# Battery-powered rail transfer cart, 20 t

**Who needs it and why**
- Works that move moulds, coils and castings between bays on a floor-level track. Trailing cables get cut and forklifts can't take the weight.
- The operator walks beside the cart with a handset, by radio or on a lead.

**Load**
- Payload 20 t; static proof test at 25 t.
- Some loads stand on two narrow bearers. The crane sets their centre within 300 mm of the deck's middle along the track and 70 mm across.
- Flat deck of at least 3.8 × 1.9 m, at most 600 mm above the rail.

**Track**
- Existing 24 kg/m rail, 1,435 mm gauge, gradients to 0.5 %.
- Rail level varies by up to 5 mm in half a metre.
- At most 90 kN per wheel. Apart from the wheels, nothing lower than 40 mm above the rail.

**Size and handling**
- At most 4.9 × 2.5 m overall.
- Empty mass at most 6.5 t; lifted by crane under a 2.4 m wide spreader.
- Can be towed with 12 kN when the battery is flat.

**Drive**
- 48 V supply and 2.2 kW drive rating, to suit the works' chargers and service stock.
- At least 18 m/min with full load.
- 4 hours' loaded running on level track per charge.

**Safety**
- An emergency stop takes at most 0.3 m from full speed; the cart holds whenever it isn't driven.
- An emergency stop at each end and on each side.
- Stops by itself for obstacles and at the end of its run.
- Battery space ventilated to EN 62485.

**Environment**
- Indoors, with dust, scale and oily rails.

**Making it**
- 100 carts a year.
- The maker is a steel fabricator with a small machine shop. Its lathe takes nothing over about 300 mm across, and this volume doesn't pay for press tools.

**Design reasoning**

**Where the weight lands**

I allow 5.9 t for the cart, so 25.9 t rolls. The brief lets the load's centre stray 300 mm along the track and 70 mm across. I design for 350 and 80, and notch the deck's edges there so that the crane driver sees the limits.

The driven axle stands 1,310 mm behind the deck's middle and the front supports 1,090 mm ahead of it, with the wheels 740 mm either side. With the load at the front mark, the front takes 1,660/2,400 = 69 % of it and the heavier side 55 %, so 75 kN of payload comes down on one front corner. At the rear mark a rear wheel gets 65 kN, and about 78 kN with the cart's own weight.

Four plain wheels at these stations would put about 88 kN on a front wheel at the brief's limits. That is legal, but with nothing left for a dipped rail. I put a two-wheel rocker bogie at each front corner instead, at about 45 kN a wheel. Its wheels are 540 mm apart, so a 5 mm difference tilts it 0.5 degrees; it may swing 2 each way. Bogies at the rear as well would mean driving two axles, and 78 kN is within the limit.

**A deep girder under a low deck**

The wheel flanges reach 370 mm above the rail. A 376 mm girder laid over them would put the deck above 760 mm, against 600 allowed. So each girder is a box whose webs stand 240 mm apart, with the wheels rising between them. It is 206 mm deep over the front wheels, 176 mm over the rear ones, and drops to 376 mm between the axles. The deck ends up 520 mm above the rail.

For a load that stands between the axles, the weak section is where the belly starts, 495 mm behind the bogie pin: 75 kN × 0.495 m = 37 kN m. Two 19 mm webs alone have a section modulus of 269 cm³, which gives 138 MPa, or 173 MPa at proof load, against 225 MPa for S235 plate of this thickness. Square hollow beams tie the girders together, and stringers carry the deck toward the ends. Three flush hatches open over battery, controls and drive.

**One motor for both rear wheels**

I take 1.2 % rolling resistance on dirty rail: 3.05 kN, plus 1.27 kN for the gradient. At a 175 mm tread radius that is about 760 N m. The 2.2 kW motor gives 14 N m at 1,500 rpm. Three helical stages of 81.5 to 1 at 90 % turn this into 1,030 N m, or 5.9 kN of pull, at 20 m/min. A worm reducer at about 60 % would give 685 N m at the motor's rating, too little for the gradient.

Two separate wheel motors would save the cross shafts, but the wheels carry unequal loads and would need their speeds matched to keep the cart straight. One central reducer with an output at each end locks them together. Each wheel has its own short shaft in two spherical roller bearings, and a cross shaft with a gear coupling at each end forgives small errors in the frame. A wheel then comes out without the reducer.

A spring-applied 27 N m brake sits on the motor's tail. Through the gears it makes 2,200 N m, and this sizes the drive rather than the motor. The couplings are rated at 2,800 N m each. The second and third shafts run in roller bearings with static ratings of 27 and 48 kN, against an estimated 5.4 and 17 kN. At the tread the brake gives 12.6 kN, so 25.9 t stops from 0.34 m/s in 0.12 m, plus 0.03 m for a 0.1 s delay. For towing, a latching hand release is reached under the rear apron, and a contact then blocks travel.

**Energy, and who may stop the cart**

Level running at full load draws about 30 A with the controls, so four hours take 120 Ah. I use 24 sealed 2 V cells of 200 Ah, in a tray between the girders. Four tubes of 46 mm bore vent the top of the bay: 66 cm². If the charger holds gassing current to 8 mA per Ah, the need is 28 × 0.05 × 24 × 1.6 = 54 cm².

Power runs in 25 mm² cable, fused at 125 A at both ends of the battery, through a sleeve in the near girder and conduits through the beams. Everything enters the control box from below through glands. A safety relay alone feeds the main contactor and the brake. Any stop button, or an obstacle sensor or limit switch for that direction, drops both, whatever the motor controller does.

**What 100 a year asks of the pieces**

Frame plates are plasma-cut S235, skirts and boxes laser-cut and folded, cross beams and stringers sawn from hollow section. None needs a dedicated tool. Welding pulls the frame out of true, so the wheel seats and pivot bosses go in with stock. The straightened frame is then set once, upside down, and they are bored, faced and milled to one line. Shims take up the rest at the rear wheels.

Corner housings and rockers are sand-cast in ductile iron, 400 of each a year, which pays for patterns. One grey-iron casting serves both halves of the reducer case. The wheels are cast 42CrMo4. At 390 mm they are beyond the lathe, so they are circle-milled, hardened, and ground on bore and tread. Shafts are turned 42CrMo4 and C45; gears and pinion shafts are hobbed in 16MnCr5 and case-hardened. Motor, brake, couplings, bearings, seals, cells, buffers and electrics are bought.

**Order of work and access**

The girders are welded first, then joined by beams, deck and skirts. After machining and paint, the buffers, stop buttons and sensors go on at both ends. Then the bogies are pinned in, the rear wheel units shimmed and screwed to their seats, and the drive dowelled to its bracket. The switches and the control box follow, then the cells, with the fuses last. The outer wheel bearings are greased through the skirt openings. Brush caps, brake and oil filler lie under the rear hatch, though one of the three caps faces down.

**Check against the brief**

One change named below is not yet in the model: it lacks the brakes on the bogie wheels.

- Payload 20 t: static strength met in the girders for loads that stand between the axles, at 138 MPa against 225. Fatigue isn't shown: the low flange's weld starts at that same section, at a sharp inner corner of the webs, and its life must be worked out before release. Long loads with a bearer near the deck's end, and narrow bearers on deck plate and hatches, are to be tested. Proof at 25 t: to be tested on the whole cart.
- Load position: met, 350 and 80 mm.
- Deck: met, 4.2 × 2.1 m, 520 mm above the rail.
- Overall size: met, 4.38 × 2.30 m over tow and lifting lugs.
- Mass: 5.9 t allowed for; to be weighed.
- Lifting: met. Two lugs sharing the cart take 29 kN each, 23 MPa beside the hole. With holes in line with the deck's edge, long slings would lay the shackles against it, so the holes stand 50 mm outside, where even upright slings pass; the spreader leans them out by another 100 mm. At the root this makes 29 kN × 0.10 m = 2.9 kN m. Two fillet welds of 5 mm throat and 152 mm length carry it at 75 MPa, or 78 MPa with the shear, about a third of the plate's yield strength. A gusset stands behind each lug.
- Towing: met, 7 MPa beside the lug's hole at 12 kN.
- Wheel load: met on level rails, about 78 kN; on uneven ones to be tested, once the frame's stiffness in twist has been worked out, for 12 kN more on a rear wheel reaches the limit.
- Clearance: met, 50 mm under tray and reducer.
- Uneven track: to be tested. The bogies follow it, but there are no springs, so the frame must twist for the rest.
- Supply and drive rating: met, 48 V and 2.2 kW. Speed: met at 48 V, 20 m/min; toward the end of a charge to be tested.
- Running time: to be tested. On level track the sum works without the bogie brakes' current, which must still be added; at a constant 54 A the cells would last 3.7 hours at best.
- Stopping: missed on oily rails. By calculation an emergency stop takes 0.15 m on dry, level track. Downhill at a friction of 0.10 it takes about 0.24 m, but below about 0.08 it misses the 0.3 m; at 0.05, with 86 kN on the two rear wheels, it takes about 0.5 m. Before release the bogie wheels must get spring-applied brakes as well, of 0.05 × 45 kN × 0.175 m = 394 N m each, with hand releases for towing; whether they stay 40 mm above the rail, and what they add in mass and 24 V current, is still to be worked out. With all 254 kN on braked wheels, a friction of 0.05 still leaves 12.7 − 1.27 = 11.4 kN downhill, which stops the cart in 0.13 m plus the 0.03 m of delay. An ordinary stop ramps down over 3 s, about 0.5 m. The brake's torque would hold the gradient ten times over, but at a friction of 0.05 the two rear wheels grip with 4.3 kN, 3.4 times the 1.27 kN needed.
- Emergency stops: met, one at each end and on each side. Obstacle and end-of-run stops: fitted, to be tested.
- Radio and lead control: receiver and socket are fitted; handset and pendant are supplied separately, so to be tested.
- Ventilation: met if the charger keeps to the gassing current above.
- Dust and scale: control box and wheel bearings are sealed, but no protection class is specified yet for motor, brake, lamps, obstacle sensors, limit switches and the devices behind the door; that must be settled with their makers.

One point about the track is still open. The tow lug stands 45 mm ahead of the buffers, so each buffer needs its own ram at the end of the track, 120 mm across and 150 mm long. A plain wall won't do. The buyer must still be asked whether the existing track can have these rams.

design.py (build123d, millimetres) builds the pieces and their assembly, and ends with product, the parts list, where each made piece names the folder of its shop programs. Its other words: bodies: what moves as one, the first standing still; joins: how the copies of a body hold; joints: a tree, each at 0 in the pose drawn; stops: copies that meet at the end of a range; couples: gears, screws, belts and cables; rolls: how it runs on the floor; cables: drawn only; order: each copy with the way it comes from, and how far; show: about six seconds of the product at work; along: threaded on before the wire is fixed; carries: the load of its use; yearly: how many are made in a year; spec: the ratings, loads, sizes and flows of such a product; drives: what moves each axis; tools: tool points with their payload. Part 1 of 4:

FILE: design.py
"""Battery-powered rail transfer cart, 20 t: a driven rear axle at +x and two rocker bogies at -x."""

import functools
import math

from build123d import *


# ---- Stock plate, and holes for screws
T_1, T_2, T_5, T_6, T_16, T_19, T_25 = 1.52, 2.28, 4.76, 6.35, 15.88, 19.05, 25.4
PITCH = {5: 0.8, 6: 1, 8: 1.25, 10: 1.5, 12: 1.75, 16: 2, 20: 2.5}
TAP_DRILL = {5: 4.2, 6: 5, 8: 6.8, 10: 8.5, 12: 10.2, 16: 14, 20: 17.5}
CLEAR = {5: 5.5, 6: 6.6, 8: 9, 10: 11, 12: 13.5, 20: 22}
KEYS = {19: (6, 6, 3.5, 2.8), 20: (6, 6, 3.5, 2.8), 28: (8, 7, 4, 3.3), 30: (8, 7, 4, 3.3), 40: (12, 8, 5, 3.3),
        60: (18, 11, 7, 4.4), 75: (20, 12, 7.5, 4.9), 80: (22, 9, 6.2, 2.9), 90: (25, 14, 9, 5.4)}  # DIN 6885, at 80 its low form: width, height, depth in shaft and hub
DRAFT, STOCK = 2, 3  # of the sand castings: degrees, and machining stock
TIGHT, GEAR_TIGHT = 0.09, (0.09, 0.05, 0.04)  # interference of wheels and rockers (H7/s6 to u6), and of the three gears
COUPLING_TIGHT = 0.05  # interference of the gear couplings' thin, keyed hubs (H7/s6)
SNUG, SLIP = 0.012, 0.02  # a ball bearing's interference on its shaft (k6), and the play of the reducer's bearings in the case (H7)
ROLLER_SNUG, ROLLER_SLIP = 0.025, 0.04  # a roller bearing's interference (m6), and the play of the wheels' bearings in their housings (H7)
FIXTURE_HOLE = (9, 14, 6)  # for the screws that hold a long casting on the mill: hole, and the counterbore with its depth
WELD_STOCK = 4  # on the wheels' seats, which are cut on the welded frame
EDGE_BREAK = 0.5  # at 45 degrees, on cut edges that a hand meets
WELD_PLAY = 2  # of a plasma-cut hole round a tube or boss that is welded in

# ---- Track and wheels: 24 kg/m rail at standard gauge; without rails the cart stands on its flanges
GAUGE, FLANGE_PLAY = 1435, 11
TREAD_D, WHEEL_W = 350, 100
FLANGE_D, FLANGE_T, FLANGE_TIP, FLANGE_ROUND, FLANGE_ROOT, TREAD_EDGE = 390, 22, 18, 6, 3.05, 4
AXLE_Z = FLANGE_D / 2
TRACK_Y = (GAUGE - FLANGE_PLAY) / 2 - FLANGE_T + WHEEL_W / 2
REAR_X, BOGIE_X, BOGIE_HALF = 1310, -1090, 270
HUB_R, RIM_R, WHEEL_WEB, WHEEL_BORE = 72, 142, 50, 90
WHEEL_HOLES, WHEEL_HOLE_D, WHEEL_HOLE_R = 6, 25, 107

# ---- Deck
DECK_L, DECK_W, DECK_TOP, DECK_T = 4200, 2100, 540, T_19
UNDER = DECK_TOP - DECK_T
LOAD_X, LOAD_Y, MARK_DEEP = 350, 80, 8  # a load's centre stays so near the deck's middle; notches in the four edges mark the limits
HATCH_L, HATCH_W, HATCH_R, HATCH_GAP, HATCH_EYE_Y = 580, 1120, 20, 3, 450  # flush, over battery, control box and drive
RIB_L, RIB_H, RIB_T, RIB_PITCH, RIBS = 440, 60, 20, 170, 6  # under the two hatches that span between beams, clear of the battery's leads
DRIVE_HATCH_X, HATCH_LEDGE = 1500, (560, 70, 20)  # this hatch lies on the stringers, and on a ledge at each girder

# ---- Edge channels, skirts and aprons
EDGE_X, EDGE_Y, CHANNEL_H, CHANNEL_W, CHANNEL_T = 2015, 1000, 180, 70, 6
CHANNEL_Z = UNDER - CHANNEL_H / 2
SKIRT_X, SKIRT_Y, SKIRT_T, SKIRT_BEND = 2095, DECK_W / 2, T_5, 5
LEDGE_Z, SKIRT_LOW, SKIRT_END_Z, ARCH_Z = 357, 172, 275, 285
FOLD_Z = LEDGE_Z - SKIRT_T - SKIRT_BEND
FRONT_ARCH, FRONT_ARCH_LEAN, FRONT_TIP_Z = (-1700, -730), 35, 108
REAR_ARCH, ARCH_R, REAR_KINK_X, SKIRT_HOLE = (1000, 1502), 40, 1780, (1900, 328, 10)
SKIRT_SEAM_X = 1200  # butt welds over the wheel openings, ground flush
TIP_BAR_W, TIP_BAR_T = 40, 6
TONGUE_W, EAR_W = 850, 80
DOOR_X, DOOR_Z, DOOR_W, DOOR_H, DOOR_GAP, DOOR_T = -120, 272, 360, 116, 2, T_5
HINGE_D, HINGE_L, HINGE_PIN, HINGE_LIFT, HINGE_RING, HINGE_PITCH = 10, 40, 5.5, 14, 1, 70
LOCK_D, LOCK_FLAT, LOCK_L, CAM_L, CAM_LAP, KEEPER = 19, 16, 20, 45, 8, (40, 15, 20)  # the cam passes 0.4 behind its keeper
LOCK_X = DOOR_X - DOOR_W / 2 + CAM_L - CAM_LAP
SOCKET_X, SOCKET_Z, SOCKET_D, SOCKET_STEM = 185, 290, 40, 36
PLATE_L, PLATE_H, PLATE_Z, PLATE_SCREWS = 1050, 115, 442, (505, 90)
LUG_X, LUG_Z, LUG_OUT, LUG_R, LUG_HOLE = 600, 450, 100, 50, 50  # for the empty cart, under a spreader 2400 wide; the holes stand 50 outside the deck's edge, so that even upright slings pass it
TOW_Z, TOW_OUT, TOW_R, TOW_ROOT, TOW_HOLE = 440, 120, 55, 160, 40
BUFFER_Y, BUFFER_Z, BUFFER_D, BUFFER_L, BUFFER_BASE, BUFFER_SCREWS = 920, 435, 100, 120, (125, 150, 10), (90, 115)
# At the end of the track each buffer meets a ram 120 across and 150 long, which passes between deck and apron and keeps the tow lug clear for the whole stroke.
BUTTON_Y, BUTTON_Z, SENSOR_Y, SENSOR_Z, PANEL_HOLE = 310, 450, 610, 392, 22.5  # 22 mm panel devices, IEC 60947-5-1
POST_W, POST_T, POST_STOP_X, POST_HOLE = 75, 6, 1975, 25  # an angle across the recess at the near front corner holds a stop button
ANTENNA_Z = 440  # in the far channel

# ---- Box girders over the rails, all
WEB_IN, WEB_T, GIRDER_END, WEB_SEAM_X = 120, T_19, 1800, -250
WEB_OUT = WEB_IN + WEB_T
WEB_LOW, BELLY_Z, BELLY, BELLY_ENDS, BELLY_R = 315, 145, (-425, 500), (-595, 1060), 30
TOP_FLANGE_T, LOW_FLANGE_T, LOW_FLANGE_W = 16, T_16, 310  # they close the girder, which is welded up on its own
GIRDER_ROOF = UNDER - TOP_FLANGE_T
DIAPHRAGM_T, DIAPHRAGM_X, SNIPE = T_16, (-1650, -610, 1040, 1650), 20
SADDLE_PITCH, WHEEL_NOTCH, STOP_GAP = 120, (116, 410), 11
HEEL_Z, HEEL_L, HEEL_END, HANGER_R = 110, 50, 1530, 68  # the web behind the rear housing, which brake and motor pass, and round the bogie pin
SLEEVE_X, SLEEVE_Z, SLEEVE_D, SLEEVE_WALL, SLEEVE_L = 480, 260, 76, 4, 294  # cable way through each girder
VENT_X, VENT_Z, VENT_D, VENT_WALL = (-165, -55, 55, 165), 475, 50, 2  # from the top of the battery bay out through the far side: 66 cm2 to EN 62485
VENT_L = EDGE_Y - CHANNEL_T - TRACK_Y + WEB_OUT

# ---- Beams and grid, all
BEAM_L = 2 * (TRACK_Y - WEB_OUT)
BEAM_SIZE, BEAM_WALL, BEAM_PITCH = 200, 16, 650
BEAM_X = [(k - 1.5) * BEAM_PITCH for k in range(4)]
BEAM_LOW = UNDER - BEAM_SIZE
HATCH_X = (0, BEAM_PITCH, DRIVE_HATCH_X)
DECK_SEAM_X = -HATCH_L / 2 - HATCH_GAP
END_BEAM_T, END_BEAM_W, END_BEAM_LOW, END_BEAM_RISE = T_25, 1856, 260, 90
END_FACE = GIRDER_END + END_BEAM_T
STRINGER_W, STRINGER_H, STRINGER_WALL, STRINGER_Y = 120, 160, 12.5, (-300, 0, 300)
SHORT_STRINGER_L, LONG_STRINGER_L = BEAM_PITCH - BEAM_SIZE, GIRDER_END - BEAM_X[3] - BEAM_SIZE / 2
GUSSET_T, GUSSET_X, END_GUSSET_Y = T_16, (-1650, -1150, -LUG_X, LUG_X, 1150, 1650), (-760, 0, 760)
STAY_X, STAY_Z, STAY_H, STAY_T = (-400, 620), 265, 130, 10  # hold the skirt off the girder
BUFFER_PAD, STRUT_H, STRUT_T = (130, 155), 120, 25
STRUT_L = EDGE_X - CHANNEL_T - T_19 - END_FACE
CONDUIT_D, CONDUIT_WALL, CONDUIT_HOLE, CONDUIT_Z, SIGNAL_Y, POWER_Y = 24, 2, 25, 445, -575, (-520, -480)
BAY = (BEAM_X[2] + BEAM_SIZE / 2 + 8, BEAM_X[3] - BEAM_SIZE / 2 - 8)  # where the conduits end in the control bay
CONDUITS = {"battery": (BEAM_X[2] - BEAM_SIZE / 2 - 8, BAY[0]), "motor": (BAY[1], 1480), "front": (-1600, BAY[0]), "rear": (BAY[1], 1540)}
GROMMET_HOLE, GROMMET_Y, GROMMET_Z = 40, -530, 395

# ---- Wheel bearings: spherical roller bearing 22216, locknut KMK15; sizes along the shaft count from the wheel's middle
BEARING_D, BEARING_OD, BEARING_W, BEARING_AT = 80, 140, 33, 70
SEAL_D, SEAL_OD, SEAL_W, SEAL_SHOULDER_D, FIXING_RING_W = 100, 120, 10, 108, 3
NUT_THREAD, NUT_OD, NUT_W, SHAFT_END = 75, 98, 13, 118
LAND_D, LAND_END, COUPLING_BORE, COUPLING_L = 70, 150, 60, 70  # the driven shaft's inner end
HOUSING_AT, HOUSING_W, HOUSING_R = 54, 58, 95
SEAT_FLOOR = BEARING_AT - FIXING_RING_W - HOUSING_AT
SEAL_FLOOR = SEAT_FLOOR - SEAL_W
CAP_R, CAP_T, CAP_DOME_R, CAP_H, CAP_ROOM_R, CAP_SCREW_R, CAP_SCREWS, NIPPLE_R = 92, 10, 68, 18, 62, 81, 6, 55
END_PLAY = 0.3  # of the located bearing between its fixing rings, so that the cap always seats on the housing
CAP_SPIGOT = HOUSING_W - SEAT_FLOOR - BEARING_W - 2 * FIXING_RING_W - END_PLAY
CORNER, CORNER_T, CORNER_HALF, CORNER_W, CORNER_SCREW, CORNER_SCREW_AT = 120, 22, 85, 120, 58, 102
CAP_SEAL, CAP_SHOULDER_D, CAP_SHOULDER_T = (LAND_D, 90, 8), 80, 3
PAD_T, KEY_TONGUE_W, KEY_TONGUE_H, KEY_SLOT_H = 28, 30, 7, 6
SHIM_L, SHIM_T = 190, T_2  # between housing and pad; thinner or thicker ones set the wheel level and square to the track
PAD_BACK = CORNER + SHIM_T + PAD_T
WHEEL_KEY_L, COUPLING_KEY_L, CAP_THREAD, PIN_THREAD = 80, 63, 19, 18

# ---- Bogies
PIVOT_RISE, PIVOT_R, PIN_D, PIN_HEAD, PIN_SCREW_R = 70, 58, 50, 10, 40
PIVOT_Z = AXLE_Z + PIVOT_RISE
TUBE_D, TUBE_SEAT, TUBE_KEY_L, BUSH_OD, BUSH_L, BUSH_FLANGE = 92, 80, 45, 55, 60, (65, 2.5)
BUSH_TIGHT, PIN_PLAY = 0.05, 0.12  # the presses of bush and rocker take 0.08 of the pin's play in the bushes
BOSS_D, BOSS_AT, BOSS_L, BOSS_COLLAR, BOSS_LAND = 100, 115, 35, 114, (70, 2)  # the land takes the bush's thrust, and is faced through the bore
ROCKER_WAIST, ROCKER_POCKET, ROCKER_GAP = -20, 14, 7
ROCK = 2  # degrees each way

# ---- Reducer: three helical stages, 81.5 to 1; its own x runs from the output shaft to the input, its z along the shafts
# module, teeth of pinion and wheel, centre distance, pinion's shift and hand, faces of pinion and wheel; output stage first
STAGES = [(3, 16, 69, 130, 0.2, 1, (-49, 6), (-46.5, 3.5)), (2, 18, 80, 100, 0.2, -1, (12, 48), (14, 46)), (1.5, 20, 85, 80, 0, 1, (-44, -18), (-42, -20))]
BACKLASH = 0.12
SHAFT_X = [sum(stage[3] for stage in STAGES[:k]) for k in range(4)]
RATIO = math.prod(stage[2] / stage[1] for stage in STAGES)
GEAR_BORES, GEAR_HUBS, GEAR_KEY_L = (75, 40, 30), ((110, -50, 10), (66, 6, 50), (52, -46, -8)), (50, 36, 28)  # hubs: diameter, from, to
CASE_BEARINGS = {"6014": (70, 110, 20), "NJ207": (35, 72, 17), "NJ205": (25, 52, 15), "6204": (20, 47, 14)}
ROLLERS = {"NJ207": (44, 10, 11), "NJ205": (31.5, 7.5, 9)}  # inner raceway, and the rollers' diameter and length; C0 48 and 27 kN against 17 and 5.4 kN under the brake
CASE_DEPTH, CASE_WALL, CASE_ROOM, CASE_FLANGE, CASE_FLANGE_T, CASE_HALF_H, CASE_FACE = 56, 8, (113, 62), 31, 14, 125, 95
CASE_BOSSES, CASE_BOSS_LOW, CASE_SCREW_OUT = (72, 49, 39, 60), 85, 20
CASE_FEET, CASE_PLUGS, SMALL_BOSS_R = [(78, 66), (78, -66)], [(-48, 80), (-86, 38), (-48, -80)], 18  # plugs: drain, oil level, breather
LANTERN_SCREW_R, LANTERN_PILOT, LANTERN_L, LANTERN_FOOT, LANTERN_MOUTH, LANTERN_WALL = 42, 56, 123, (66, 14), 100, 12
MOUNT_HOLES = CASE_FEET + [(SHAFT_X[3], LANTERN_SCREW_R), (SHAFT_X[3], -LANTERN_SCREW_R)]
OUTPUT_SEAL, INPUT_SEAL, OUTPUT_SHOULDER, INPUT_STUB = (65, 85, 8), (20, 35, 7), 97, (19, 110, 140)
STUB_PLAY, ACCESS_D = 0.01, 10  # the input's jaw hub slides on (H7/h6); a hole in the lantern lets its set screw and the key for it in
DOWEL_HOLES, LANTERN_THREAD, MOUNT_THREAD = (7.98, 8.03), 20, 24  # the dowels are tight in the bracket side
DOWEL_SLOT_L = 10  # on the motor side the dowel at the output end lies in a slot that points at the other dowel
MOUNT_DOWELS, MOUNT_DOWEL_HOLES = [(SHAFT_X[1], 0), (SHAFT_X[3], 0)], (9.98, 10.03)  # tight in the case; in the bracket they place the drive and take its reaction
MOUNT_SLOT_L = 12  # in the bracket the dowel at the input end lies in a slot that points at the other dowel
DOWEL_L, OUTPUT_NECK, INPUT_NECK, PILOT_DEPTH = 24, 75, 27, 5  # the necks are the shoulders that the seals stop on
BRACKET_LOW, BRACKET_TONGUE = 375, (54, 345, 105)
COUPLING_GAP, COUPLING_HUB, COUPLING_FLANGE, COUPLING_SCREW_R, COUPLING_SCREWS = 3, 84, (150, 13), 64, 6
COUPLING_Y = (OUTPUT_SHOULDER + COUPLING_L + COUPLING_GAP, TRACK_Y - LAND_END - COUPLING_L - COUPLING_GAP)
CROSS_SHAFT_L = COUPLING_Y[1] - COUPLING_Y[0] - 2 * COUPLING_GAP
GUARD_Y, GUARD_LOW, GUARD_HALF, GUARD_SCREWS, GUARD_T, GUARD_BEND = (130, 560), 105, (65, 160, 205), (370, 40), T_5, 5  # half widths of floor, mouth and flanges

# ---- Motor: 48 V, 2.2 kW, flange IEC B5 FF215; spring-applied brake on its tail
MOTOR_FLANGE, MOTOR_FLANGE_T, MOTOR_SPIGOT, MOTOR_SCREW_R, MOTOR_SHAFT = 250, 14, 180, 107.5, (28, 60)
MOTOR_D, MOTOR_L, MOTOR_BOX_AT, MOTOR_BOX_H, BRAKE_D, BRAKE_L, BRAKE_SCREW_R = 172, 295, 215, 125, 150, 60, 66
YOKE_AT, YOKE_R, YOKE_W, YOKE_T, YOKE_PIN, RELEASE = 36, 80, 16, 5, 8, 10  # the brake's hand release, which latches after so many degrees
HANDLE_D, HANDLE_L, HANDLE_THREAD = 16, 300, 15  # brings the release out under the end beam to the rear apron
MOTOR_NM, MOTOR_RPM, GEAR_EFFICIENCY = 14, 1500, 0.9

# ---- Battery: 24 cells of 2 V, 200 Ah
CELL, CELL_EDGE, CELL_GAP, CELL_ROWS, CELL_COLUMNS, POST_Y, POST_H = (106, 171, 330), 3, 5, 4, 6, 50, 14  # the cases vary by 2, and swell
TRAY_T, TRAY_BEND, TRAY_LOW, TRAY_FLANGE_X, TRAY_SCREW_Y = T_6, 8, 70, 348, (-420, 0, 420)
TRAY_X, TRAY_Y = (CELL_ROWS * (CELL[0] + CELL_GAP) + CELL_GAP) / 2, (CELL_COLUMNS * (CELL[1] + CELL_GAP) + CELL_GAP) / 2
CELL_TOP = TRAY_LOW + TRAY_T + CELL[2]
TRAY_LIP, TRAY_NECK, GRID_T, CLAMP_W, CLAMP_T, STRIP_T, STRIP_SQUEEZE = 50, 220, 8, 40, 25, 12, 4
CLAMP_EDGE, INSULATION_T, LEAD_ARCH = 3, 2, 75  # the clamps are round-edged and sleeved, and the leads that cross them arch so high over the posts
LIP_Z = CELL_TOP + STRIP_T - STRIP_SQUEEZE + INSULATION_T
CLAMP_X, CLAMP_SCREW_Y = CELL[0] + CELL_GAP, TRAY_Y + 21
FUSE_W, FUSE_BAR_T, FUSE_H, FUSE_REACH = 24, 4, 14, 35  # a main fuse on each end post of the string

# ---- Control box, and the switch box behind the door
BOX, BOX_T, BOX_BEND, LID_LIP, BOX_SCREWS, SPACER_H, PILLARS = (400, 780, 123), T_2, 2.5, 20, (330, 440), 10, (330, 570)
CARRIER, CARRIER_Y = (560, 60, 12), 60
PANEL, PANEL_Y, PANEL_T = (370, 610), CARRIER_Y, T_6  # the mounting plate
PANEL_Z = BEAM_LOW + BOX_T + SPACER_H
PILLAR_H, GASKET_T, LID_WASHER_T = 110, 8, 1.6  # the lid stops on the pillars with its foam squeezed by 30 %
LID_Z = PANEL_Z + PANEL_T + PILLAR_H
GLAND_D, GLAND_PITCH, GLAND_ROWS = 20, 56, (-345, -285)  # M20 x 1.5
GLANDS = [((k - 2.5) * GLAND_PITCH, GLAND_ROWS[0]) for k in range(6)] + [((k - 2) * GLAND_PITCH, GLAND_ROWS[1]) for k in range(5)]
# bought units on the mounting plate: place, body, and the grid of their M5 screws
UNITS = {"key relay": ((-120, -205), (44, 70, 52), (1, 2)), "contactor": ((-45, -215), (56, 84, 62), (1, 2)), "controller": ((80, -170), (130, 190, 52), (2, 2)),
         "terminals": ((-30, -20), (250, 44, 44), (2, 1)), "relays": ((-110, 130), (70, 100, 70), (1, 2)), "converter": ((-10, 140), (80, 130, 42), (1, 2)),
         "receiver": ((100, 140), (80, 150, 52), (1, 2))}
FOOT, FOOT_T = 9, 4  # from a unit's body to its screws, and its foot's thickness
SWITCH_BOX, SWITCH_BOX_X = (300, 136, 72), DOOR_X + 48  # its left wall is the door's stop, and its open corners drain it
SWITCHES = {"gauge": (-106, 52), "key": (-52, 22), "charge": (2, SOCKET_D), "isolator": (74, 22)}  # along the panel, and thread
JUNCTION, JUNCTION_Y, JUNCTION_Z, JUNCTION_SCREWS = (70, 80, 45), -440, 450, 104
LIMIT_Y, LIMIT_Z, LIMIT_BRACKET, LIMIT_SLOT_Z, LIMIT_SCREWS = -440, 95, (100, 270), 335, (40, 30)

LOW, HIGH = (Align.CENTER, Align.CENTER, Align.MIN), (Align.CENTER, Align.CENTER, Align.MAX)
UP, DOWN, SIDES = (0, 0, 1), (0, 0, -1), (-1, 1)


def outline(points):
    """A face through corners (x, y), or (x, y, radius) where the corner is rounded."""
    if sum(a[0] * b[1] - a[1] * b[0] for a, b in zip(points, points[1:] + points[:1])) < 0:
        points = points[::-1]
    with BuildSketch() as face:
        with BuildLine():
            Polyline(*[p[:2] for p in points], close=True)
        make_face()
        for x, y, *radius in points:
            if radius:
                fillet(face.vertices().sort_by_distance((x, y, 0))[0], radius[0])
    return face.sketch


def section(points):
    """The half section (r, z) of a round piece."""
    return Plane.XZ * outline(points)


def mirrored(half):
    """The corners of an outline that is symmetric about its y axis."""
    return half + [(-x, *rest) for x, *rest in reversed(half) if x]


def stepped(steps, edge=1):
    """The half section of a shaft from steps (diameter, from, to), with a lead-in on each step's free corner."""
    points = [(0, steps[0][1])]
    for k, (d, start, end) in enumerate(steps):
        before, after = (steps[k - 1][0] if k else 0), (steps[k + 1][0] if k + 1 < len(steps) else 0)
        points += [(d / 2 - edge, start), (d / 2, start + edge)] if d - before > 2 * edge + 1.5 else [(d / 2, start)]
        points += [(d / 2, end - edge), (d / 2 - edge, end)] if d - after > 2 * edge + 1.5 else [(d / 2, end)]
    return points + [(0, steps[-1][2])]


def ring(bore, outside, start, end, edge=0.5):
    """The half section of a ring with broken edges."""
    a, b = bore / 2, outside / 2
    return [(a, start + edge), (a + edge, start), (b - edge, start), (b, start + edge), (b, end - edge), (b - edge, end), (a + edge, end), (a, end - edge)]


def circle_of(radius, count, start=0):
    return [(radius * math.cos(a := math.radians(start + 360 * k / count)), radius * math.sin(a)) for k in range(count)]


def grid_of(x, y):
    return [(i * x / 2, j * y / 2) for i in SIDES for j in SIDES]


def at(origin, z=UP, x=(1, 0, 0)):
    return Location(Plane(origin, x_dir=x, z_dir=z))


@functools.cache
def tapped(d, depth):
    """A blind tapped hole below z = 0: the drill goes three pitches deeper than the thread."""
    r, deep = TAP_DRILL[d] / 2, depth + 3 * PITCH[d]
    with BuildPart() as hole:
        revolve(section([(0, 0), (d / 2, 0), (d / 2, -depth), (r, -depth), (r, -deep), (0, -deep - 0.6 * r)]), Axis.Z)
    return hole.part


def fixture_hole(length):
    """Drilled from z = 0 upward."""
    hole, head, deep = FIXTURE_HOLE
    with BuildPart() as bore:
        revolve(section([(0, 0), (head / 2, 0), (head / 2, deep), (hole / 2, deep + 0.3 * (head - hole)), (hole / 2, length), (0, length)]), Axis.Z)
    return bore.part


def shaft_keyway(d, middle, length):
    """The closed keyway on the +x side of a shaft along z."""
    width, _, deep, _ = KEYS[d]
    with BuildPart() as pocket:
        with BuildSketch(Plane((d / 2 - deep, 0, middle), x_dir=UP, z_dir=(1, 0, 0))):
            SlotOverall(length, width)
        extrude(amount=2 * deep)
    return pocket.part


def hub_keyway(d, start, end):
    width, _, _, deep = KEYS[d]
    with BuildPart() as slot:
        with Locations((0, 0, start)):
            Box(d / 2 + deep, width, end - start, align=(Align.MIN, Align.CENTER, Align.MIN))
    return slot.part


def key_place(d, middle):
    return at((d / 2 - KEYS[d][2], 0, middle), (1, 0, 0), UP)


def free_edges(plate, across, *seams):
    """The cut edges of a plate's two faces, but for round holes and what lies in the planes of its welded seams."""
    return [edge for edge in plate.edges().filter_by(across, reverse=True) if not edge.is_closed and not any(seam.contains(edge.center()) for seam in seams)]


def edge_break(start, end, side=UP):
    """What is ground off a straight stretch of edge, where the break stops short; side lies in one of its two faces."""
    way = Vector(end) - Vector(start)
    with BuildPart() as chip:
        with BuildSketch(Plane(start, x_dir=side, z_dir=way)):
            RegularPolygon(EDGE_BREAK, 4)
        extrude(amount=way.length)
    return chip.part


# ======== Deck

DECK_SEAMS = (Plane.XZ, Plane.YZ.offset(DECK_SEAM_X))


def load_marks(end):
    """The notches in the side and the end of a quarter of the deck."""
    with BuildSketch() as marks:
        with Locations((end * LOAD_X, DECK_W / 2), (end * DECK_L / 2, LOAD_Y)):
            RegularPolygon(MARK_DEEP, 4)
    return marks.sketch


def make_front_deck():
    with BuildPart() as deck:
        with BuildSketch():
            with Locations((-DECK_L / 2, 0)):
                Rectangle(DECK_SEAM_X + DECK_L / 2, DECK_W / 2, align=Align.MIN)
            add(load_marks(-1), mode=Mode.SUBTRACT)
        extrude(amount=DECK_T)
        chamfer(free_edges(deck, Axis.Z, *DECK_SEAMS), EDGE_BREAK)
        for z in (0, DECK_T):
            add(edge_break((DECK_SEAM_X, 0, z), (DECK_SEAM_X, HATCH_W / 2 + HATCH_GAP, z)), mode=Mode.SUBTRACT)  # beside the battery's hatch
    return deck.part


def make_rear_deck():
    with BuildPart() as deck:
        with BuildSketch():
            with Locations((DECK_SEAM_X, 0)):
                Rectangle(DECK_L / 2 - DECK_SEAM_X, DECK_W / 2, align=Align.MIN)
            with Locations(*[(x, 0) for x in HATCH_X]):
                RectangleRounded(HATCH_L + 2 * HATCH_GAP, HATCH_W + 2 * HATCH_GAP, HATCH_R + HATCH_GAP, mode=Mode.SUBTRACT)
            with Locations((DECK_SEAM_X, 0)):
                Rectangle(HATCH_L, HATCH_W + 2 * HATCH_GAP, mode=Mode.SUBTRACT)  # runs out square at the seam
            add(load_marks(1), mode=Mode.SUBTRACT)
        extrude(amount=DECK_T)
        chamfer(free_edges(deck, Axis.Z, *DECK_SEAMS), EDGE_BREAK)
    return deck.part


def make_hatch():
    with BuildPart() as hatch:
        with BuildSketch():
            RectangleRounded(HATCH_L, HATCH_W, HATCH_R)
        extrude(amount=DECK_T)
        chamfer(free_edges(hatch, Axis.Z), EDGE_BREAK)
        with GridLocations(0, 2 * HATCH_EYE_Y, 1, 2):
            Hole(12 / 2)  # M12 for lifting eyes
    return hatch.part


def flat_bar(length, width, thick):
    with BuildPart() as bar:
        Box(length, width, thick)
    return bar.part


def make_hatch_rib():
    return flat_bar(RIB_L, RIB_T, RIB_H)


def make_hatch_ledge():
    return flat_bar(*HATCH_LEDGE)


# ======== Girders: the webs are drawn with the cart's x and its height as y


def make_front_web():
    tip = PIVOT_Z - HANGER_R * math.sqrt(2)
    with BuildPart() as web:
        extrude(outline([(-GIRDER_END, UNDER), (-GIRDER_END, WEB_LOW), (BOGIE_X - WEB_LOW + tip, WEB_LOW, 60), (BOGIE_X, tip, HANGER_R),
                         (BOGIE_X + WEB_LOW - tip, WEB_LOW, 60), (BELLY_ENDS[0], WEB_LOW), (BELLY[0], BELLY_Z, BELLY_R), (WEB_SEAM_X, BELLY_Z),
                         (WEB_SEAM_X, UNDER)]), WEB_T, UP)
        with Locations((BOGIE_X, PIVOT_Z)):
            Hole((BOSS_D + WELD_PLAY) / 2)
    return web.part


def make_rear_web():
    front, back = REAR_X - SHIM_L / 2, REAR_X + PAD_BACK
    with BuildPart() as web:
        extrude(outline([(WEB_SEAM_X, UNDER), (WEB_SEAM_X, BELLY_Z), (BELLY[1], BELLY_Z, BELLY_R), (BELLY_ENDS[1], WEB_LOW), (front - PAD_T, WEB_LOW),
                         (front, AXLE_Z + PAD_BACK), (back, AXLE_Z + PAD_BACK, 30), (back, HEEL_Z), (back + HEEL_L, HEEL_Z),
                         (HEEL_END, WEB_LOW, 30), (GIRDER_END, WEB_LOW), (GIRDER_END, UNDER)]), WEB_T, UP)
        with Locations((SLEEVE_X, SLEEVE_Z + WELD_PLAY / 2)):
            Hole((SLEEVE_D + WELD_PLAY) / 2)  # the sleeve lies on its floor
    return web.part


def make_vented_web():
    with BuildPart() as web:
        add(make_rear_web())
        with Locations(*[(x, VENT_Z + WELD_PLAY / 2) for x in VENT_X]):
            Hole((VENT_D + WELD_PLAY) / 2)
    return web.part


def make_top_flange():
    return flat_bar(2 * GIRDER_END, 2 * WEB_IN, TOP_FLANGE_T)


def folded(line, thick, bend):
    """The section of a sheet whose left face follows the line, with the inner radius bend at each corner."""
    ways = [(Vector(b) - Vector(a)).normalized() for a, b in zip(line, line[1:])]
    near, far = [], []
    for k, point in enumerate(line):
        a, b = ways[max(k - 1, 0)], ways[min(k, len(ways) - 1)]
        across = Vector(a.Y + b.Y, -a.X - b.X) * (thick / (1 + a.dot(b)))
        turn = a.cross(b).Z
        radii = [(), ()] if abs(turn) < 1e-9 else [(bend,), (bend + thick,)][::1 if turn > 0 else -1]
        near.append((*point, *radii[0]))
        far.append((point[0] + across.X, point[1] + across.Y, *radii[1]))
    return outline(near + far[::-1])


BELLY_LINE = [(BELLY_ENDS[0], WEB_LOW), (BELLY[0], BELLY_Z), (BELLY[1], BELLY_Z), (BELLY_ENDS[1], WEB_LOW)]


def make_low_flange():
    with BuildPart() as flange:
        extrude(Plane.XZ * folded(BELLY_LINE, LOW_FLANGE_T, BELLY_R), LOW_FLANGE_W / 2, both=True)
        rims = [edge for edge in flange.edges().filter_by(GeomType.LINE).filter_by(Plane.XZ) if edge.length > 2 * LOW_FLANGE_T]  # along its three legs
        add([edge_break(edge @ 0, edge @ 1, (0, 1, 0)) for edge in rims], mode=Mode.SUBTRACT)
    return flange.part


def bulkhead(low, wheel=False):
    """A plate across the girder from the height low to the top flange, sniped for the long welds; a saddle is notched for the wheel."""
    foot = [(WHEEL_NOTCH[0] / 2, WHEEL_NOTCH[1], 20), (WHEEL_NOTCH[0] / 2, low), (WEB_IN, low)] if wheel else [(WEB_IN - SNIPE, low), (WEB_IN, low + SNIPE)]
    with BuildPart() as plate:
        extrude(outline(mirrored(foot + [(WEB_IN, GIRDER_ROOF - SNIPE), (WEB_IN - SNIPE, GIRDER_ROOF)])), DIAPHRAGM_T, UP)
    return plate.part


def make_deep_diaphragm():
    return bulkhead(BELLY_Z)


def make_diaphragm():
    return bulkhead(WEB_LOW)


def make_pivot_diaphragm():
    """Ties the two webs together close over the bogie's pin, against the flanges' side thrust."""
    return bulkhead(PIVOT_Z + PIVOT_R + ROCKER_GAP)


def make_axle_saddle():
    return bulkhead(AXLE_Z + PAD_BACK, wheel=True)


def make_bogie_saddle():
    return bulkhead(AXLE_Z + HOUSING_R + STOP_GAP, wheel=True)


KEY_TONGUE_AT = BEARING_AT + BEARING_W / 2 - HOUSING_AT
PAD_SCREWS = [(s * CORNER_SCREW, CORNER_SCREW_AT) for s in SIDES]


def make_back_pad():
    with BuildPart() as pad:
        Box(2 * CORNER_HALF, CORNER_W, PAD_T, align=(Align.CENTER, Align.MIN, Align.MAX))
        with Locations(*PAD_SCREWS):
            Hole(20 / 2)  # M20
    return pad.part


def make_seat_pad():
    with BuildPart() as pad:
        add(make_back_pad())
        with Locations((0, KEY_TONGUE_AT)):
            Box(2 * CORNER_HALF, KEY_TONGUE_W - 0.1, KEY_TONGUE_H, align=LOW)  # keys the housing across the track
        chamfer(pad.edges().group_by(Axis.Z)[-1].filter_by(Axis.X), 1)
    return pad.part


def make_seat_shim():
    with BuildPart() as shim:
        with BuildSketch():
            Rectangle(SHIM_L, CORNER_W, align=(Align.CENTER, Align.MIN))
            with Locations((0, KEY_TONGUE_AT)):
                Rectangle(2 * CORNER_HALF + 2, KEY_TONGUE_W + 2, mode=Mode.SUBTRACT)
            with Locations(*PAD_SCREWS):
                Circle(CLEAR[20] / 2, mode=Mode.SUBTRACT)
        extrude(amount=SHIM_T)
    return shim.part


BOSS_SHANK = [(BOSS_LAND[0] / 2, 0), (BOSS_LAND[0] / 2, BOSS_LAND[1]), (BOSS_D / 2 - 1, BOSS_LAND[1]), (BOSS_D / 2, BOSS_LAND[1] + 1), (BOSS_D / 2, WEB_OUT - BOSS_AT),
              (BOSS_COLLAR / 2, WEB_OUT - BOSS_AT)]  # its collar lies on the web
BOSS_SECTION = [(PIN_D / 2, 1), (PIN_D / 2 + 1, 0), *BOSS_SHANK, (BOSS_COLLAR / 2, BOSS_L - 1), (BOSS_COLLAR / 2 - 1, BOSS_L), (PIN_D / 2 + 1, BOSS_L), (PIN_D / 2, BOSS_L - 1)]


def make_pivot_boss():
    with BuildPart() as boss:
        revolve(section(BOSS_SECTION), Axis.Z)
        with Locations(*[(x, y, BOSS_L) for x, y in circle_of(PIN_SCREW_R, 2)]):
            add(tapped(8, PIN_THREAD), mode=Mode.SUBTRACT)
    return boss.part


def pipe(d, wall, length):
    with BuildPart() as tube:
        with BuildSketch(Plane.YZ):
            Circle(d / 2)
            Circle(d / 2 - wall, mode=Mode.SUBTRACT)
        extrude(amount=length)
    return tube.part


def make_cable_sleeve():
    return pipe(SLEEVE_D, SLEEVE_WALL, SLEEVE_L)


def make_vent_tube():
    return pipe(VENT_D, VENT_WALL, VENT_L)


def conduit(run):
    return pipe(CONDUIT_D, CONDUIT_WALL, CONDUITS[run][1] - CONDUITS[run][0])


def make_battery_conduit():
    return conduit("battery")


def make_motor_conduit():
    return conduit("motor")


def make_front_conduit():
    return conduit("front")


def make_rear_conduit():
    return conduit("rear")


# ======== Beams and grid


def hollow_section(width, height, wall, length):
    with BuildPart() as tube:
        with BuildSketch(Plane.YZ):
            RectangleRounded(width, height, 2 * wall)
            RectangleRounded(width - 2 * wall, height - 2 * wall, wall, mode=Mode.SUBTRACT)
        extrude(amount=length / 2, both=True)
    return tube.part


CONDUIT_HOLES = [(y, CONDUIT_Z + (CONDUIT_HOLE - CONDUIT_D) / 2 - UNDER + BEAM_SIZE / 2) for y in (SIGNAL_Y, *POWER_Y)]  # the conduits lie on their floors


def make_cross_beam():
    with BuildPart() as beam:
        add(hollow_section(BEAM_SIZE, BEAM_SIZE, BEAM_WALL, BEAM_L))
        with BuildSketch(Plane.XZ):
            with Locations(*CONDUIT_HOLES):
                Circle(CONDUIT_HOLE / 2)
        extrude(amount=BEAM_SIZE, both=True, mode=Mode.SUBTRACT)
    return beam.part


def make_battery_beam():
    with BuildPart() as beam:
        add(make_cross_beam())
        with Locations(*[(y, 0, -BEAM_SIZE / 2) for y in TRAY_SCREW_Y]):
            Cylinder(12 / 2, BEAM_WALL, align=LOW, mode=Mode.SUBTRACT)  # M12 for the battery tray
    return beam.part


def make_short_stringer():
    return hollow_section(STRINGER_W, STRINGER_H, STRINGER_WALL, SHORT_STRINGER_L)


def make_long_stringer():
    return hollow_section(STRINGER_W, STRINGER_H, STRINGER_WALL, LONG_STRINGER_L)


GUARD_THREADS = [(REAR_X + x - GIRDER_END + LONG_STRINGER_L / 2, y, -STRINGER_H / 2) for x, y in grid_of(*GUARD_SCREWS)]


def make_guard_stringer():
    with BuildPart() as stringer:
        add(make_long_stringer())
        with Locations(*GUARD_THREADS):
            Cylinder(8 / 2, STRINGER_WALL, align=LOW, mode=Mode.SUBTRACT)  # M8 for the coupling guard
    return stringer.part


GUARD_TOP, GUARD_L, GUARD_MIDDLE = UNDER - STRINGER_H, GUARD_Y[1] - GUARD_Y[0], sum(GUARD_Y) / 2
GUARD_LINE = mirrored([(-GUARD_HALF[2], GUARD_TOP), (-GUARD_HALF[1], GUARD_TOP), (-GUARD_HALF[0], GUARD_LOW)])
GUARD_HOLES = [(x, STRINGER_Y[2] - GUARD_MIDDLE + y) for x, y in grid_of(*GUARD_SCREWS)]


def make_coupling_guard():
    """A trough under a cross shaft and its two couplings."""
    with BuildPart() as guard:
        extrude(Plane.XZ * folded(GUARD_LINE, GUARD_T, GUARD_BEND), GUARD_L / 2, both=True)
        with Locations(*[(x, y, GUARD_TOP) for x, y in GUARD_HOLES]):
            Hole(CLEAR[8] / 2, 2 * GUARD_T)
    return guard.part


END_BEAM_SCREWS = [(JUNCTION_Y, JUNCTION_Z + s * JUNCTION_SCREWS / 2) for s in SIDES] + [(LIMIT_Y + s * LIMIT_SCREWS[0] / 2, LIMIT_SLOT_Z) for s in SIDES]


def make_end_beam():
    with BuildPart() as beam:
        extrude(outline(mirrored([(TRACK_Y, END_BEAM_LOW), (END_BEAM_W / 2, END_BEAM_LOW + END_BEAM_RISE / 2), (END_BEAM_W / 2, UNDER)])), END_BEAM_T, UP)
        chamfer(free_edges(beam, Axis.Z, Plane.ZX.offset(UNDER)), EDGE_BREAK)
        with Locations((GROMMET_Y, GROMMET_Z)):
            Hole(GROMMET_HOLE / 2)
        with Locations(*END_BEAM_SCREWS):
            Hole(8 / 2)  # M8
    return beam.part


def gusset(reach, hole=False):
    """A plate that stands out of a web, under the deck and into an edge channel; reach is to the channel's back."""
    toe, back, top, low = reach - CHANNEL_W - 1, reach - CHANNEL_T, UNDER - CHANNEL_T - 1, UNDER - CHANNEL_H + CHANNEL_T + 1
    with BuildPart() as plate:
        extrude(outline([(0, UNDER), (0, WEB_LOW + 10), (toe - 15, low), (back, low), (back, top), (toe, top), (toe, UNDER)]), GUSSET_T, UP)
        if hole:
            with Locations((reach / 2, GROMMET_Z)):
                Hole(GROMMET_HOLE / 2)
    return plate.part


def make_side_gusset():
    return gusset(EDGE_Y - TRACK_Y - WEB_OUT)


def make_end_gusset():
    return gusset(EDGE_X - END_FACE, hole=True)


STAY_L = SKIRT_Y - SKIRT_T - TRACK_Y - WEB_OUT


def make_skirt_stay():
    return flat_bar(STAY_L, STAY_T, STAY_H)


def make_buffer_strut():
    return flat_bar(STRUT_L, STRUT_T, STRUT_H)


def make_buffer_pad():
    with BuildPart() as pad:
        with BuildSketch():
            RectangleRounded(*BUFFER_PAD, 8)
        extrude(amount=T_19)
        with Locations(*grid_of(*BUFFER_SCREWS)):
            Hole(12 / 2)  # M12
    return pad.part


BRACKET_DOWELS = [(REAR_X + x, AXLE_Z + z) for x, z in MOUNT_DOWELS]


def make_reducer_bracket():
    front, (left, right, low) = BEAM_X[3] + BEAM_SIZE / 2, BRACKET_TONGUE
    with BuildPart() as bracket:
        extrude(outline([(front, UNDER), (front, BRACKET_LOW), (REAR_X + left, BRACKET_LOW, 60), (REAR_X + left, low, 15), (REAR_X + right, low, 30),
                         (GIRDER_END, BRACKET_LOW - 60), (GIRDER_END, UNDER)]), T_19, UP)
        with Locations(*[(REAR_X + x, AXLE_Z + z) for x, z in MOUNT_HOLES]):
            Hole(CLEAR[12] / 2)
        with Locations(BRACKET_DOWELS[0]):
            Hole(MOUNT_DOWEL_HOLES[1] / 2)
        with BuildSketch():
            with Locations(BRACKET_DOWELS[1]):
                SlotOverall(MOUNT_SLOT_L, MOUNT_DOWEL_HOLES[1])
        extrude(amount=T_19, mode=Mode.SUBTRACT)
    return bracket.part


def make_box_carrier():
    with BuildPart() as bar:
        Box(*CARRIER)
        with GridLocations(BOX_SCREWS[0], 0, 2, 1):
            Hole(8 / 2)  # M8
    return bar.part


# ======== Edge channels: along x, the back at y = 0, the flanges toward +y, mitred at both ends


def channel(half, holes=()):
    with BuildPart() as bar:
        with BuildSketch(Plane.YZ):
            Rectangle(CHANNEL_W, CHANNEL_H, align=(Align.MIN, Align.CENTER))
            with Locations((CHANNEL_T, 0)):
                Rectangle(CHANNEL_W, CHANNEL_H - 2 * CHANNEL_T, align=(Align.MIN, Align.CENTER), mode=Mode.SUBTRACT)
        extrude(amount=half, both=True)
        extrude(outline(mirrored([(half, 0), (half - 2 * CHANNEL_W, 2 * CHANNEL_W)])), CHANNEL_H, both=True, mode=Mode.INTERSECT)
        for x, z, d in holes:
            with Locations(at((x, 0, z - CHANNEL_Z), (0, 1, 0))):
                Cylinder(d / 2, CHANNEL_T, align=LOW, mode=Mode.SUBTRACT)
    return bar.part


PLATE_HOLES = [(i * PLATE_SCREWS[0], j * PLATE_SCREWS[1] / 2) for i in (-1, 0, 1) for j in SIDES]
STOP_LEAD_HOLE = (-POST_STOP_X, BUTTON_Z, POST_HOLE)
FAR_CHANNEL_HOLES = [STOP_LEAD_HOLE, (-SLEEVE_X, ANTENNA_Z, PANEL_HOLE), *[(x, VENT_Z, VENT_D - 2 * VENT_WALL) for x in VENT_X]]
END_CHANNEL_HOLES = [hole for s in SIDES for hole in [(s * BUTTON_Y, BUTTON_Z, PANEL_HOLE), (s * SENSOR_Y, SENSOR_Z, PANEL_HOLE),
                                                      *[(s * BUFFER_Y + y, BUFFER_Z + z, CLEAR[12]) for y, z in grid_of(*BUFFER_SCREWS)]]]


def make_near_channel():
    return channel(EDGE_X, [STOP_LEAD_HOLE, *[(x, PLATE_Z + z, 5) for x, z in PLATE_HOLES]])  # M5 for the name plate


def make_far_channel():
    with BuildPart() as bar:
        add(channel(EDGE_X, FAR_CHANNEL_HOLES))
        chamfer(bar.edges().filter_by(GeomType.CIRCLE).group_by(SortBy.RADIUS)[-1].group_by(Axis.Y)[0], EDGE_BREAK)  # the vents' mouths
    return bar.part


def make_end_channel():
    return channel(EDGE_Y, END_CHANNEL_HOLES)


POST_DEEP, POST_L = SKIRT_Y - EDGE_Y, UNDER - LEDGE_Z
POST_BUTTON = (UNDER - BUTTON_Z, POST_W - EDGE_X + POST_STOP_X, 0)


def make_corner_post():
    """An angle along x, which stands on the skirt's ledge; its open side faces the cart's end, for the button's nut."""
    with BuildPart() as post:
        with BuildSketch(Plane.YZ):
            Rectangle(POST_W, POST_T, align=Align.MIN)
            Rectangle(POST_T, POST_DEEP, align=Align.MIN)
        extrude(amount=POST_L)
        with Locations(POST_BUTTON):
            Cylinder(PANEL_HOLE / 2, POST_T, align=LOW, mode=Mode.SUBTRACT)
    return post.part


def make_name_plate():
    with BuildPart() as plate:
        with BuildSketch():
            RectangleRounded(PLATE_L, PLATE_H, 4)
            with Locations(*PLATE_HOLES):
                Circle(CLEAR[5] / 2, mode=Mode.SUBTRACT)
        extrude(amount=T_1)
    return plate.part


def lug(low, high, out, z, radius, hole):
    """A plate eye on a root from low to high at x = 0, its flanks tangent to the nose."""
    def touch(y, way):
        angle = math.atan2(y - z, -out) + way * math.acos(radius / math.hypot(out, y - z))
        return out + radius * math.cos(angle), z + radius * math.sin(angle)

    with BuildPart() as eye:
        with BuildSketch():
            with BuildLine():
                Polyline(touch(high, -1), (0, high), (0, low), touch(low, 1))
                ThreePointArc(touch(low, 1), (out + radius, z), touch(high, -1))
            make_face()
            with Locations((out, z)):
                Circle(hole / 2, mode=Mode.SUBTRACT)
        extrude(amount=T_25)
    return eye.part


def make_lifting_lug():
    return lug(LEDGE_Z + 8, UNDER - 4, LUG_OUT, LUG_Z, LUG_R, LUG_HOLE)


def make_tow_lug():
    return lug(TOW_Z - TOW_ROOT / 2, TOW_Z + TOW_ROOT / 2, TOW_OUT, TOW_Z, TOW_R, TOW_HOLE)


# ======== Skirts and aprons: the outer face at y = 0, the ledge folded toward +y

SKIRT_EDGES = {  # the lower edge from left to right
    "front": [(-SKIRT_X, SKIRT_END_Z), (FRONT_ARCH[0], FRONT_TIP_Z), (FRONT_ARCH[0], ARCH_Z, 10), (-SKIRT_SEAM_X, ARCH_Z)],
    "middle": [(-SKIRT_SEAM_X, ARCH_Z), (FRONT_ARCH[1] - FRONT_ARCH_LEAN, ARCH_Z, ARCH_R / 2), (FRONT_ARCH[1], SKIRT_LOW), (REAR_ARCH[0], SKIRT_LOW),
               (REAR_ARCH[0], ARCH_Z, ARCH_R), (SKIRT_SEAM_X, ARCH_Z)],
    "rear": [(SKIRT_SEAM_X, ARCH_Z), (REAR_ARCH[1], ARCH_Z, ARCH_R), (REAR_ARCH[1], SKIRT_LOW), (REAR_KINK_X, SKIRT_LOW), (SKIRT_X, SKIRT_END_Z)],
    "apron": mirrored([(SKIRT_Y - SKIRT_T, SKIRT_END_Z), (SKIRT_Y - EAR_W, SKIRT_END_Z), (SKIRT_Y - EAR_W, ARCH_Z), (TONGUE_W / 2, ARCH_Z, 5), (TONGUE_W / 2, SKIRT_LOW, 5)])[::-1]}


def skirt_face(which, door=False):
    """The upright part of a skirt, below its fold."""
    edge = SKIRT_EDGES[which]
    with BuildSketch() as face:
        add(outline([(edge[0][0], FOLD_Z), *edge, (edge[-1][0], FOLD_Z)]))
        if which == "rear":
            with Locations(SKIRT_HOLE[:2]):
                Circle(SKIRT_HOLE[2] / 2, mode=Mode.SUBTRACT)
        if door:
            with Locations((DOOR_X, DOOR_Z)):
                RectangleRounded(DOOR_W, DOOR_H, 5, mode=Mode.SUBTRACT)
            with Locations((SOCKET_X, SOCKET_Z)):
                Circle(SOCKET_D / 2 + 0.25, mode=Mode.SUBTRACT)
    return face.sketch


def skirt_ledge(which):
    """Where the ledge starts and ends along x, and its depth."""
    return (-EDGE_Y, EDGE_Y, SKIRT_X - EDGE_X) if which == "apron" else (SKIRT_EDGES[which][0][0], SKIRT_EDGES[which][-1][0], SKIRT_Y - EDGE_Y)


def skirt(which, door=False, far=False):
    start, end, depth = skirt_ledge(which)
    with BuildPart() as sheet:
        extrude(Plane.XZ * skirt_face(which, door), SKIRT_T, (0, 1, 0))
        chamfer(free_edges(sheet, Axis.Y, Plane.XY.offset(FOLD_Z), *[Plane.YZ.offset(SKIRT_EDGES[which][k][0]) for k in (0, -1)]), EDGE_BREAK)
        extrude(Plane.YZ.offset(start) * folded([(0, FOLD_Z - 5), (0, LEDGE_Z), (depth, LEDGE_Z)], SKIRT_T, SKIRT_BEND), end - start, (1, 0, 0))
        if far:
            mirror(about=Plane.XZ, mode=Mode.REPLACE)
    return sheet.part


def make_near_front_skirt():
    return skirt("front")


def make_near_middle_skirt():
    return skirt("middle", door=True)


def make_near_rear_skirt():
    return skirt("rear")


def make_far_front_skirt():
    return skirt("front", far=True)

def make_far_middle_skirt():
    return skirt("middle", far=True)


def make_far_rear_skirt():
    return skirt("rear", far=True)


def make_apron():
    return skirt("apron")


TIP_BAR_L = ARCH_Z + 30 - FRONT_TIP_Z - 5


def make_tip_bar():
    return flat_bar(TIP_BAR_L, TIP_BAR_W, TIP_BAR_T)


def make_lock_keeper():
    return flat_bar(*KEEPER)


def make_door():
    with BuildPart() as door:
        with BuildSketch():
            RectangleRounded(DOOR_W - 2 * DOOR_GAP, DOOR_H - 2 * DOOR_GAP, 4)
        extrude(amount=DOOR_T)
        chamfer(free_edges(door, Axis.Z), EDGE_BREAK)
        with BuildSketch():  # the cam lock's double-D hole
            with Locations((LOCK_X - DOOR_X, 0)):
                Circle(LOCK_D / 2 + 0.2)
                Rectangle(2 * LOCK_D, LOCK_FLAT + 0.4, mode=Mode.INTERSECT)
        extrude(amount=DOOR_T, mode=Mode.SUBTRACT)
    return door.part


# ======== Sheet boxes and the battery tray


def pan(length, width, height, holes=()):
    """A floor with four sides folded up and relieved corners; the sizes are outside."""
    corner = BOX_T + BOX_BEND
    with BuildPart() as box:
        with BuildSketch():
            Rectangle(length - 2 * corner, width - 2 * corner)
        extrude(amount=BOX_T)
        for plane, across, along in ((Plane.XZ, length, width), (Plane.YZ, width, length)):
            line = [(-across / 2, height), (-across / 2, 0), (across / 2, 0), (across / 2, height)][::-1]
            extrude(plane * folded(line, BOX_T, BOX_BEND), along / 2 - corner - 0.5, both=True)
        for x, y, d in holes:
            with Locations((x, y)):
                Hole(d / 2)
    return box.part


BOX_HOLES = [(x, CARRIER_Y + y, CLEAR[8]) for x, y in grid_of(*BOX_SCREWS)] + [(x, y, GLAND_D + 0.5) for x, y in GLANDS]
LID = (BOX[0] + 18, BOX[1] + 18, LID_LIP)
LID_HOLES = [(x, -PANEL_Y + y, CLEAR[6]) for x, y in grid_of(*PILLARS)]
SWITCH_HOLES = [(x, 0, d + 0.3) for x, d in SWITCHES.values()]


BOX_LINE = mirrored([(BOX[0] / 2, BOX[2]), (BOX[0] / 2, 0)])


def make_control_box():
    """Floor and long sides; the ends are welded on all round, which leaves no open corner."""
    with BuildPart() as box:
        extrude(Plane.XZ * folded(BOX_LINE, BOX_T, BOX_BEND), BOX[1] / 2 - BOX_T, both=True)
        for x, y, d in BOX_HOLES:
            with Locations((x, y)):
                Hole(d / 2)
    return box.part


def make_box_end():
    with BuildPart() as end:
        extrude(outline(mirrored([(BOX[0] / 2, BOX[2]), (BOX[0] / 2, 0, BOX_T + BOX_BEND)])), BOX_T, UP)
    return end.part


def make_box_lid():
    return pan(*LID, LID_HOLES)


def make_switch_box():
    return pan(*SWITCH_BOX, SWITCH_HOLES)


def unit_screws(name):
    """The screws of a unit on the mounting plate, from its own middle."""
    _, (length, width, _), (along, across) = UNITS[name]
    xs = [0] if along == 1 else [s * (length / 2 + (FOOT if across == 1 else -FOOT)) for s in SIDES]
    return [(x, y) for x in xs for y in ([0] if across == 1 else [s * (width / 2 + FOOT) for s in SIDES])]


UNIT_SCREWS = [(UNITS[name][0][0] + x, UNITS[name][0][1] + y) for name in UNITS for x, y in unit_screws(name)]


def make_mounting_plate():
    with BuildPart() as plate:
        with BuildSketch():
            RectangleRounded(*PANEL, 8)
        extrude(amount=PANEL_T)
        for places, d in ((grid_of(*BOX_SCREWS), CLEAR[8]), (grid_of(*PILLARS), 6), (UNIT_SCREWS, 5)):
            with Locations(*places):
                Hole(d / 2)
    return plate.part


TRAY_LINE = mirrored([(-TRAY_FLANGE_X, BEAM_LOW), (-TRAY_X, BEAM_LOW), (-TRAY_X, TRAY_LOW + TRAY_T)])
TRAY_DRAINS, DRAIN_D = grid_of(2 * CLAMP_X, 4 * (CELL[1] + CELL_GAP)), 25


def make_battery_tray():
    with BuildPart() as tray:
        extrude(Plane.XZ * folded(TRAY_LINE, TRAY_T, TRAY_BEND), TRAY_Y, both=True)
        rims = [edge for edge in tray.edges().filter_by(Plane.XY) if abs(edge.center().X) > TRAY_X + 2 * TRAY_BEND]  # of the flanges; the ends are welded
        add([edge_break(edge @ 0, edge @ 1) for edge in rims], mode=Mode.SUBTRACT)
        with Locations(*[(x, y, BEAM_LOW) for x in BEAM_X[1:3] for y in TRAY_SCREW_Y]):
            Hole(CLEAR[12] / 2, 2 * TRAY_T)
        with Locations(*[(x, y, TRAY_LOW + TRAY_T) for x, y in TRAY_DRAINS]):
            Hole(DRAIN_D / 2, 2 * TRAY_T)
    return tray.part


TRAY_END_LINE = [(0, TRAY_LOW), (0, LIP_Z), (TRAY_LIP, LIP_Z)]
TRAY_WINGS = (2 * (TRAY_X + TRAY_T), BEAM_LOW - TRAY_T - TRAY_LOW)  # the end is as wide as the tray up to the beams, and narrower between them


def make_tray_end():
    with BuildPart() as end:
        extrude(Plane.YZ * folded(TRAY_END_LINE, TRAY_T, TRAY_BEND), TRAY_NECK, both=True)
        with Locations((0, TRAY_T / 2, TRAY_LOW)):
            Box(TRAY_WINGS[0], TRAY_T, TRAY_WINGS[1], align=LOW)
        with Locations(*[(s * CLAMP_X, CLAMP_SCREW_Y - TRAY_Y, LIP_Z) for s in SIDES]):
            Hole(6 / 2, 2 * TRAY_T)  # M6
    return end.part


def make_cell_grid():
    """Keeps the cells apart; its soft webs give to a large or swollen case."""
    with BuildPart() as grid:
        with BuildSketch():
            Rectangle(2 * (TRAY_X - TRAY_BEND), 2 * TRAY_Y)
            with GridLocations(CELL[0] + CELL_GAP, CELL[1] + CELL_GAP, CELL_ROWS, CELL_COLUMNS):
                Rectangle(*CELL[:2], mode=Mode.SUBTRACT)
        extrude(amount=GRID_T)
    return grid.part


CLAMP_L = 2 * CLAMP_SCREW_Y + 18


def make_cell_clamp():
    with BuildPart() as bar:
        with BuildSketch(Plane.YZ):
            RectangleRounded(CLAMP_W, CLAMP_T, CLAMP_EDGE)
        extrude(amount=CLAMP_L / 2, both=True)
        with GridLocations(2 * CLAMP_SCREW_Y, 0, 2, 1):
            Hole(CLEAR[6] / 2)
    return bar.part


LIMIT_HOLES = [(s * LIMIT_SCREWS[1] / 2, LIMIT_Z + 60) for s in SIDES]


def make_limit_bracket():
    with BuildPart() as bracket:
        with BuildSketch():
            with Locations((0, LIMIT_Z + 10)):
                RectangleRounded(*LIMIT_BRACKET, 8, align=(Align.CENTER, Align.MIN))
            with Locations(*[(s * LIMIT_SCREWS[0] / 2, LIMIT_SLOT_Z) for s in SIDES]):
                SlotOverall(45, CLEAR[8], rotation=90, mode=Mode.SUBTRACT)  # sets the gap over the track's trip plate
        extrude(amount=T_6)
        with Locations(*LIMIT_HOLES):
            Hole(5 / 2)  # M5
    return bracket.part


# ======== Wheels and their bearings: z runs along the shaft, away from the cart's middle

HALF_W = WHEEL_W / 2
WHEEL_RIM = [(FLANGE_D / 2, -HALF_W, FLANGE_ROUND), (FLANGE_D / 2, FLANGE_TIP - HALF_W, FLANGE_ROUND), (TREAD_D / 2, FLANGE_T - HALF_W, FLANGE_ROOT), (TREAD_D / 2, HALF_W, TREAD_EDGE)]


def make_wheel_casting():
    """It parts at the web's lower face; the hub is solid, and is fed from its middle."""
    face, web = HALF_W + STOCK, WHEEL_WEB / 2
    recess = [(HUB_R, face), (HUB_R + 5, web, 10), (RIM_R - 5, web, 10), (RIM_R, face)]
    with BuildPart() as casting:
        revolve(section([(0, -face), *[(r, -z, *round_) for r, z, *round_ in recess], (FLANGE_D / 2 + STOCK, -face), (FLANGE_D / 2 + STOCK + 1, -web),
                         (TREAD_D / 2 + STOCK + 2, -web, 8), (TREAD_D / 2 + STOCK, face), *recess[::-1], (0, face)]), Axis.Z)
    return casting.part


def make_wheel():
    bore = WHEEL_BORE / 2
    with BuildPart() as wheel:
        add(make_wheel_casting())
        revolve(section([(bore, 1.5 - HALF_W), (bore + 1.5, -HALF_W), *WHEEL_RIM, (bore + 1.5, HALF_W), (bore, HALF_W - 1.5)]), Axis.Z, mode=Mode.INTERSECT)
        with PolarLocations(WHEEL_HOLE_R, WHEEL_HOLES, 30):
            Hole(WHEEL_HOLE_D / 2)
        add(hub_keyway(WHEEL_BORE, -HALF_W, HALF_W), mode=Mode.SUBTRACT)
    return wheel.part


SEAT_END = BEARING_AT + BEARING_W - 1
RELIEF_W, RELIEF_D = 4, NUT_THREAD - 3  # the thread runs out here


def wheel_shaft_steps(driven):
    seat = BEARING_D + ROLLER_SNUG
    stub = [(COUPLING_BORE + COUPLING_TIGHT, -LAND_END - COUPLING_L, -LAND_END), (LAND_D, -LAND_END, -SHAFT_END)] if driven else []
    return stub + [(NUT_THREAD, -SHAFT_END, -SEAT_END), (seat, -SEAT_END, -BEARING_AT), (SEAL_D, -BEARING_AT, -HALF_W), (WHEEL_BORE + TIGHT, -HALF_W, HALF_W - 1),
                   (seat, HALF_W - 1, SEAT_END), (NUT_THREAD, SEAT_END, SHAFT_END)]
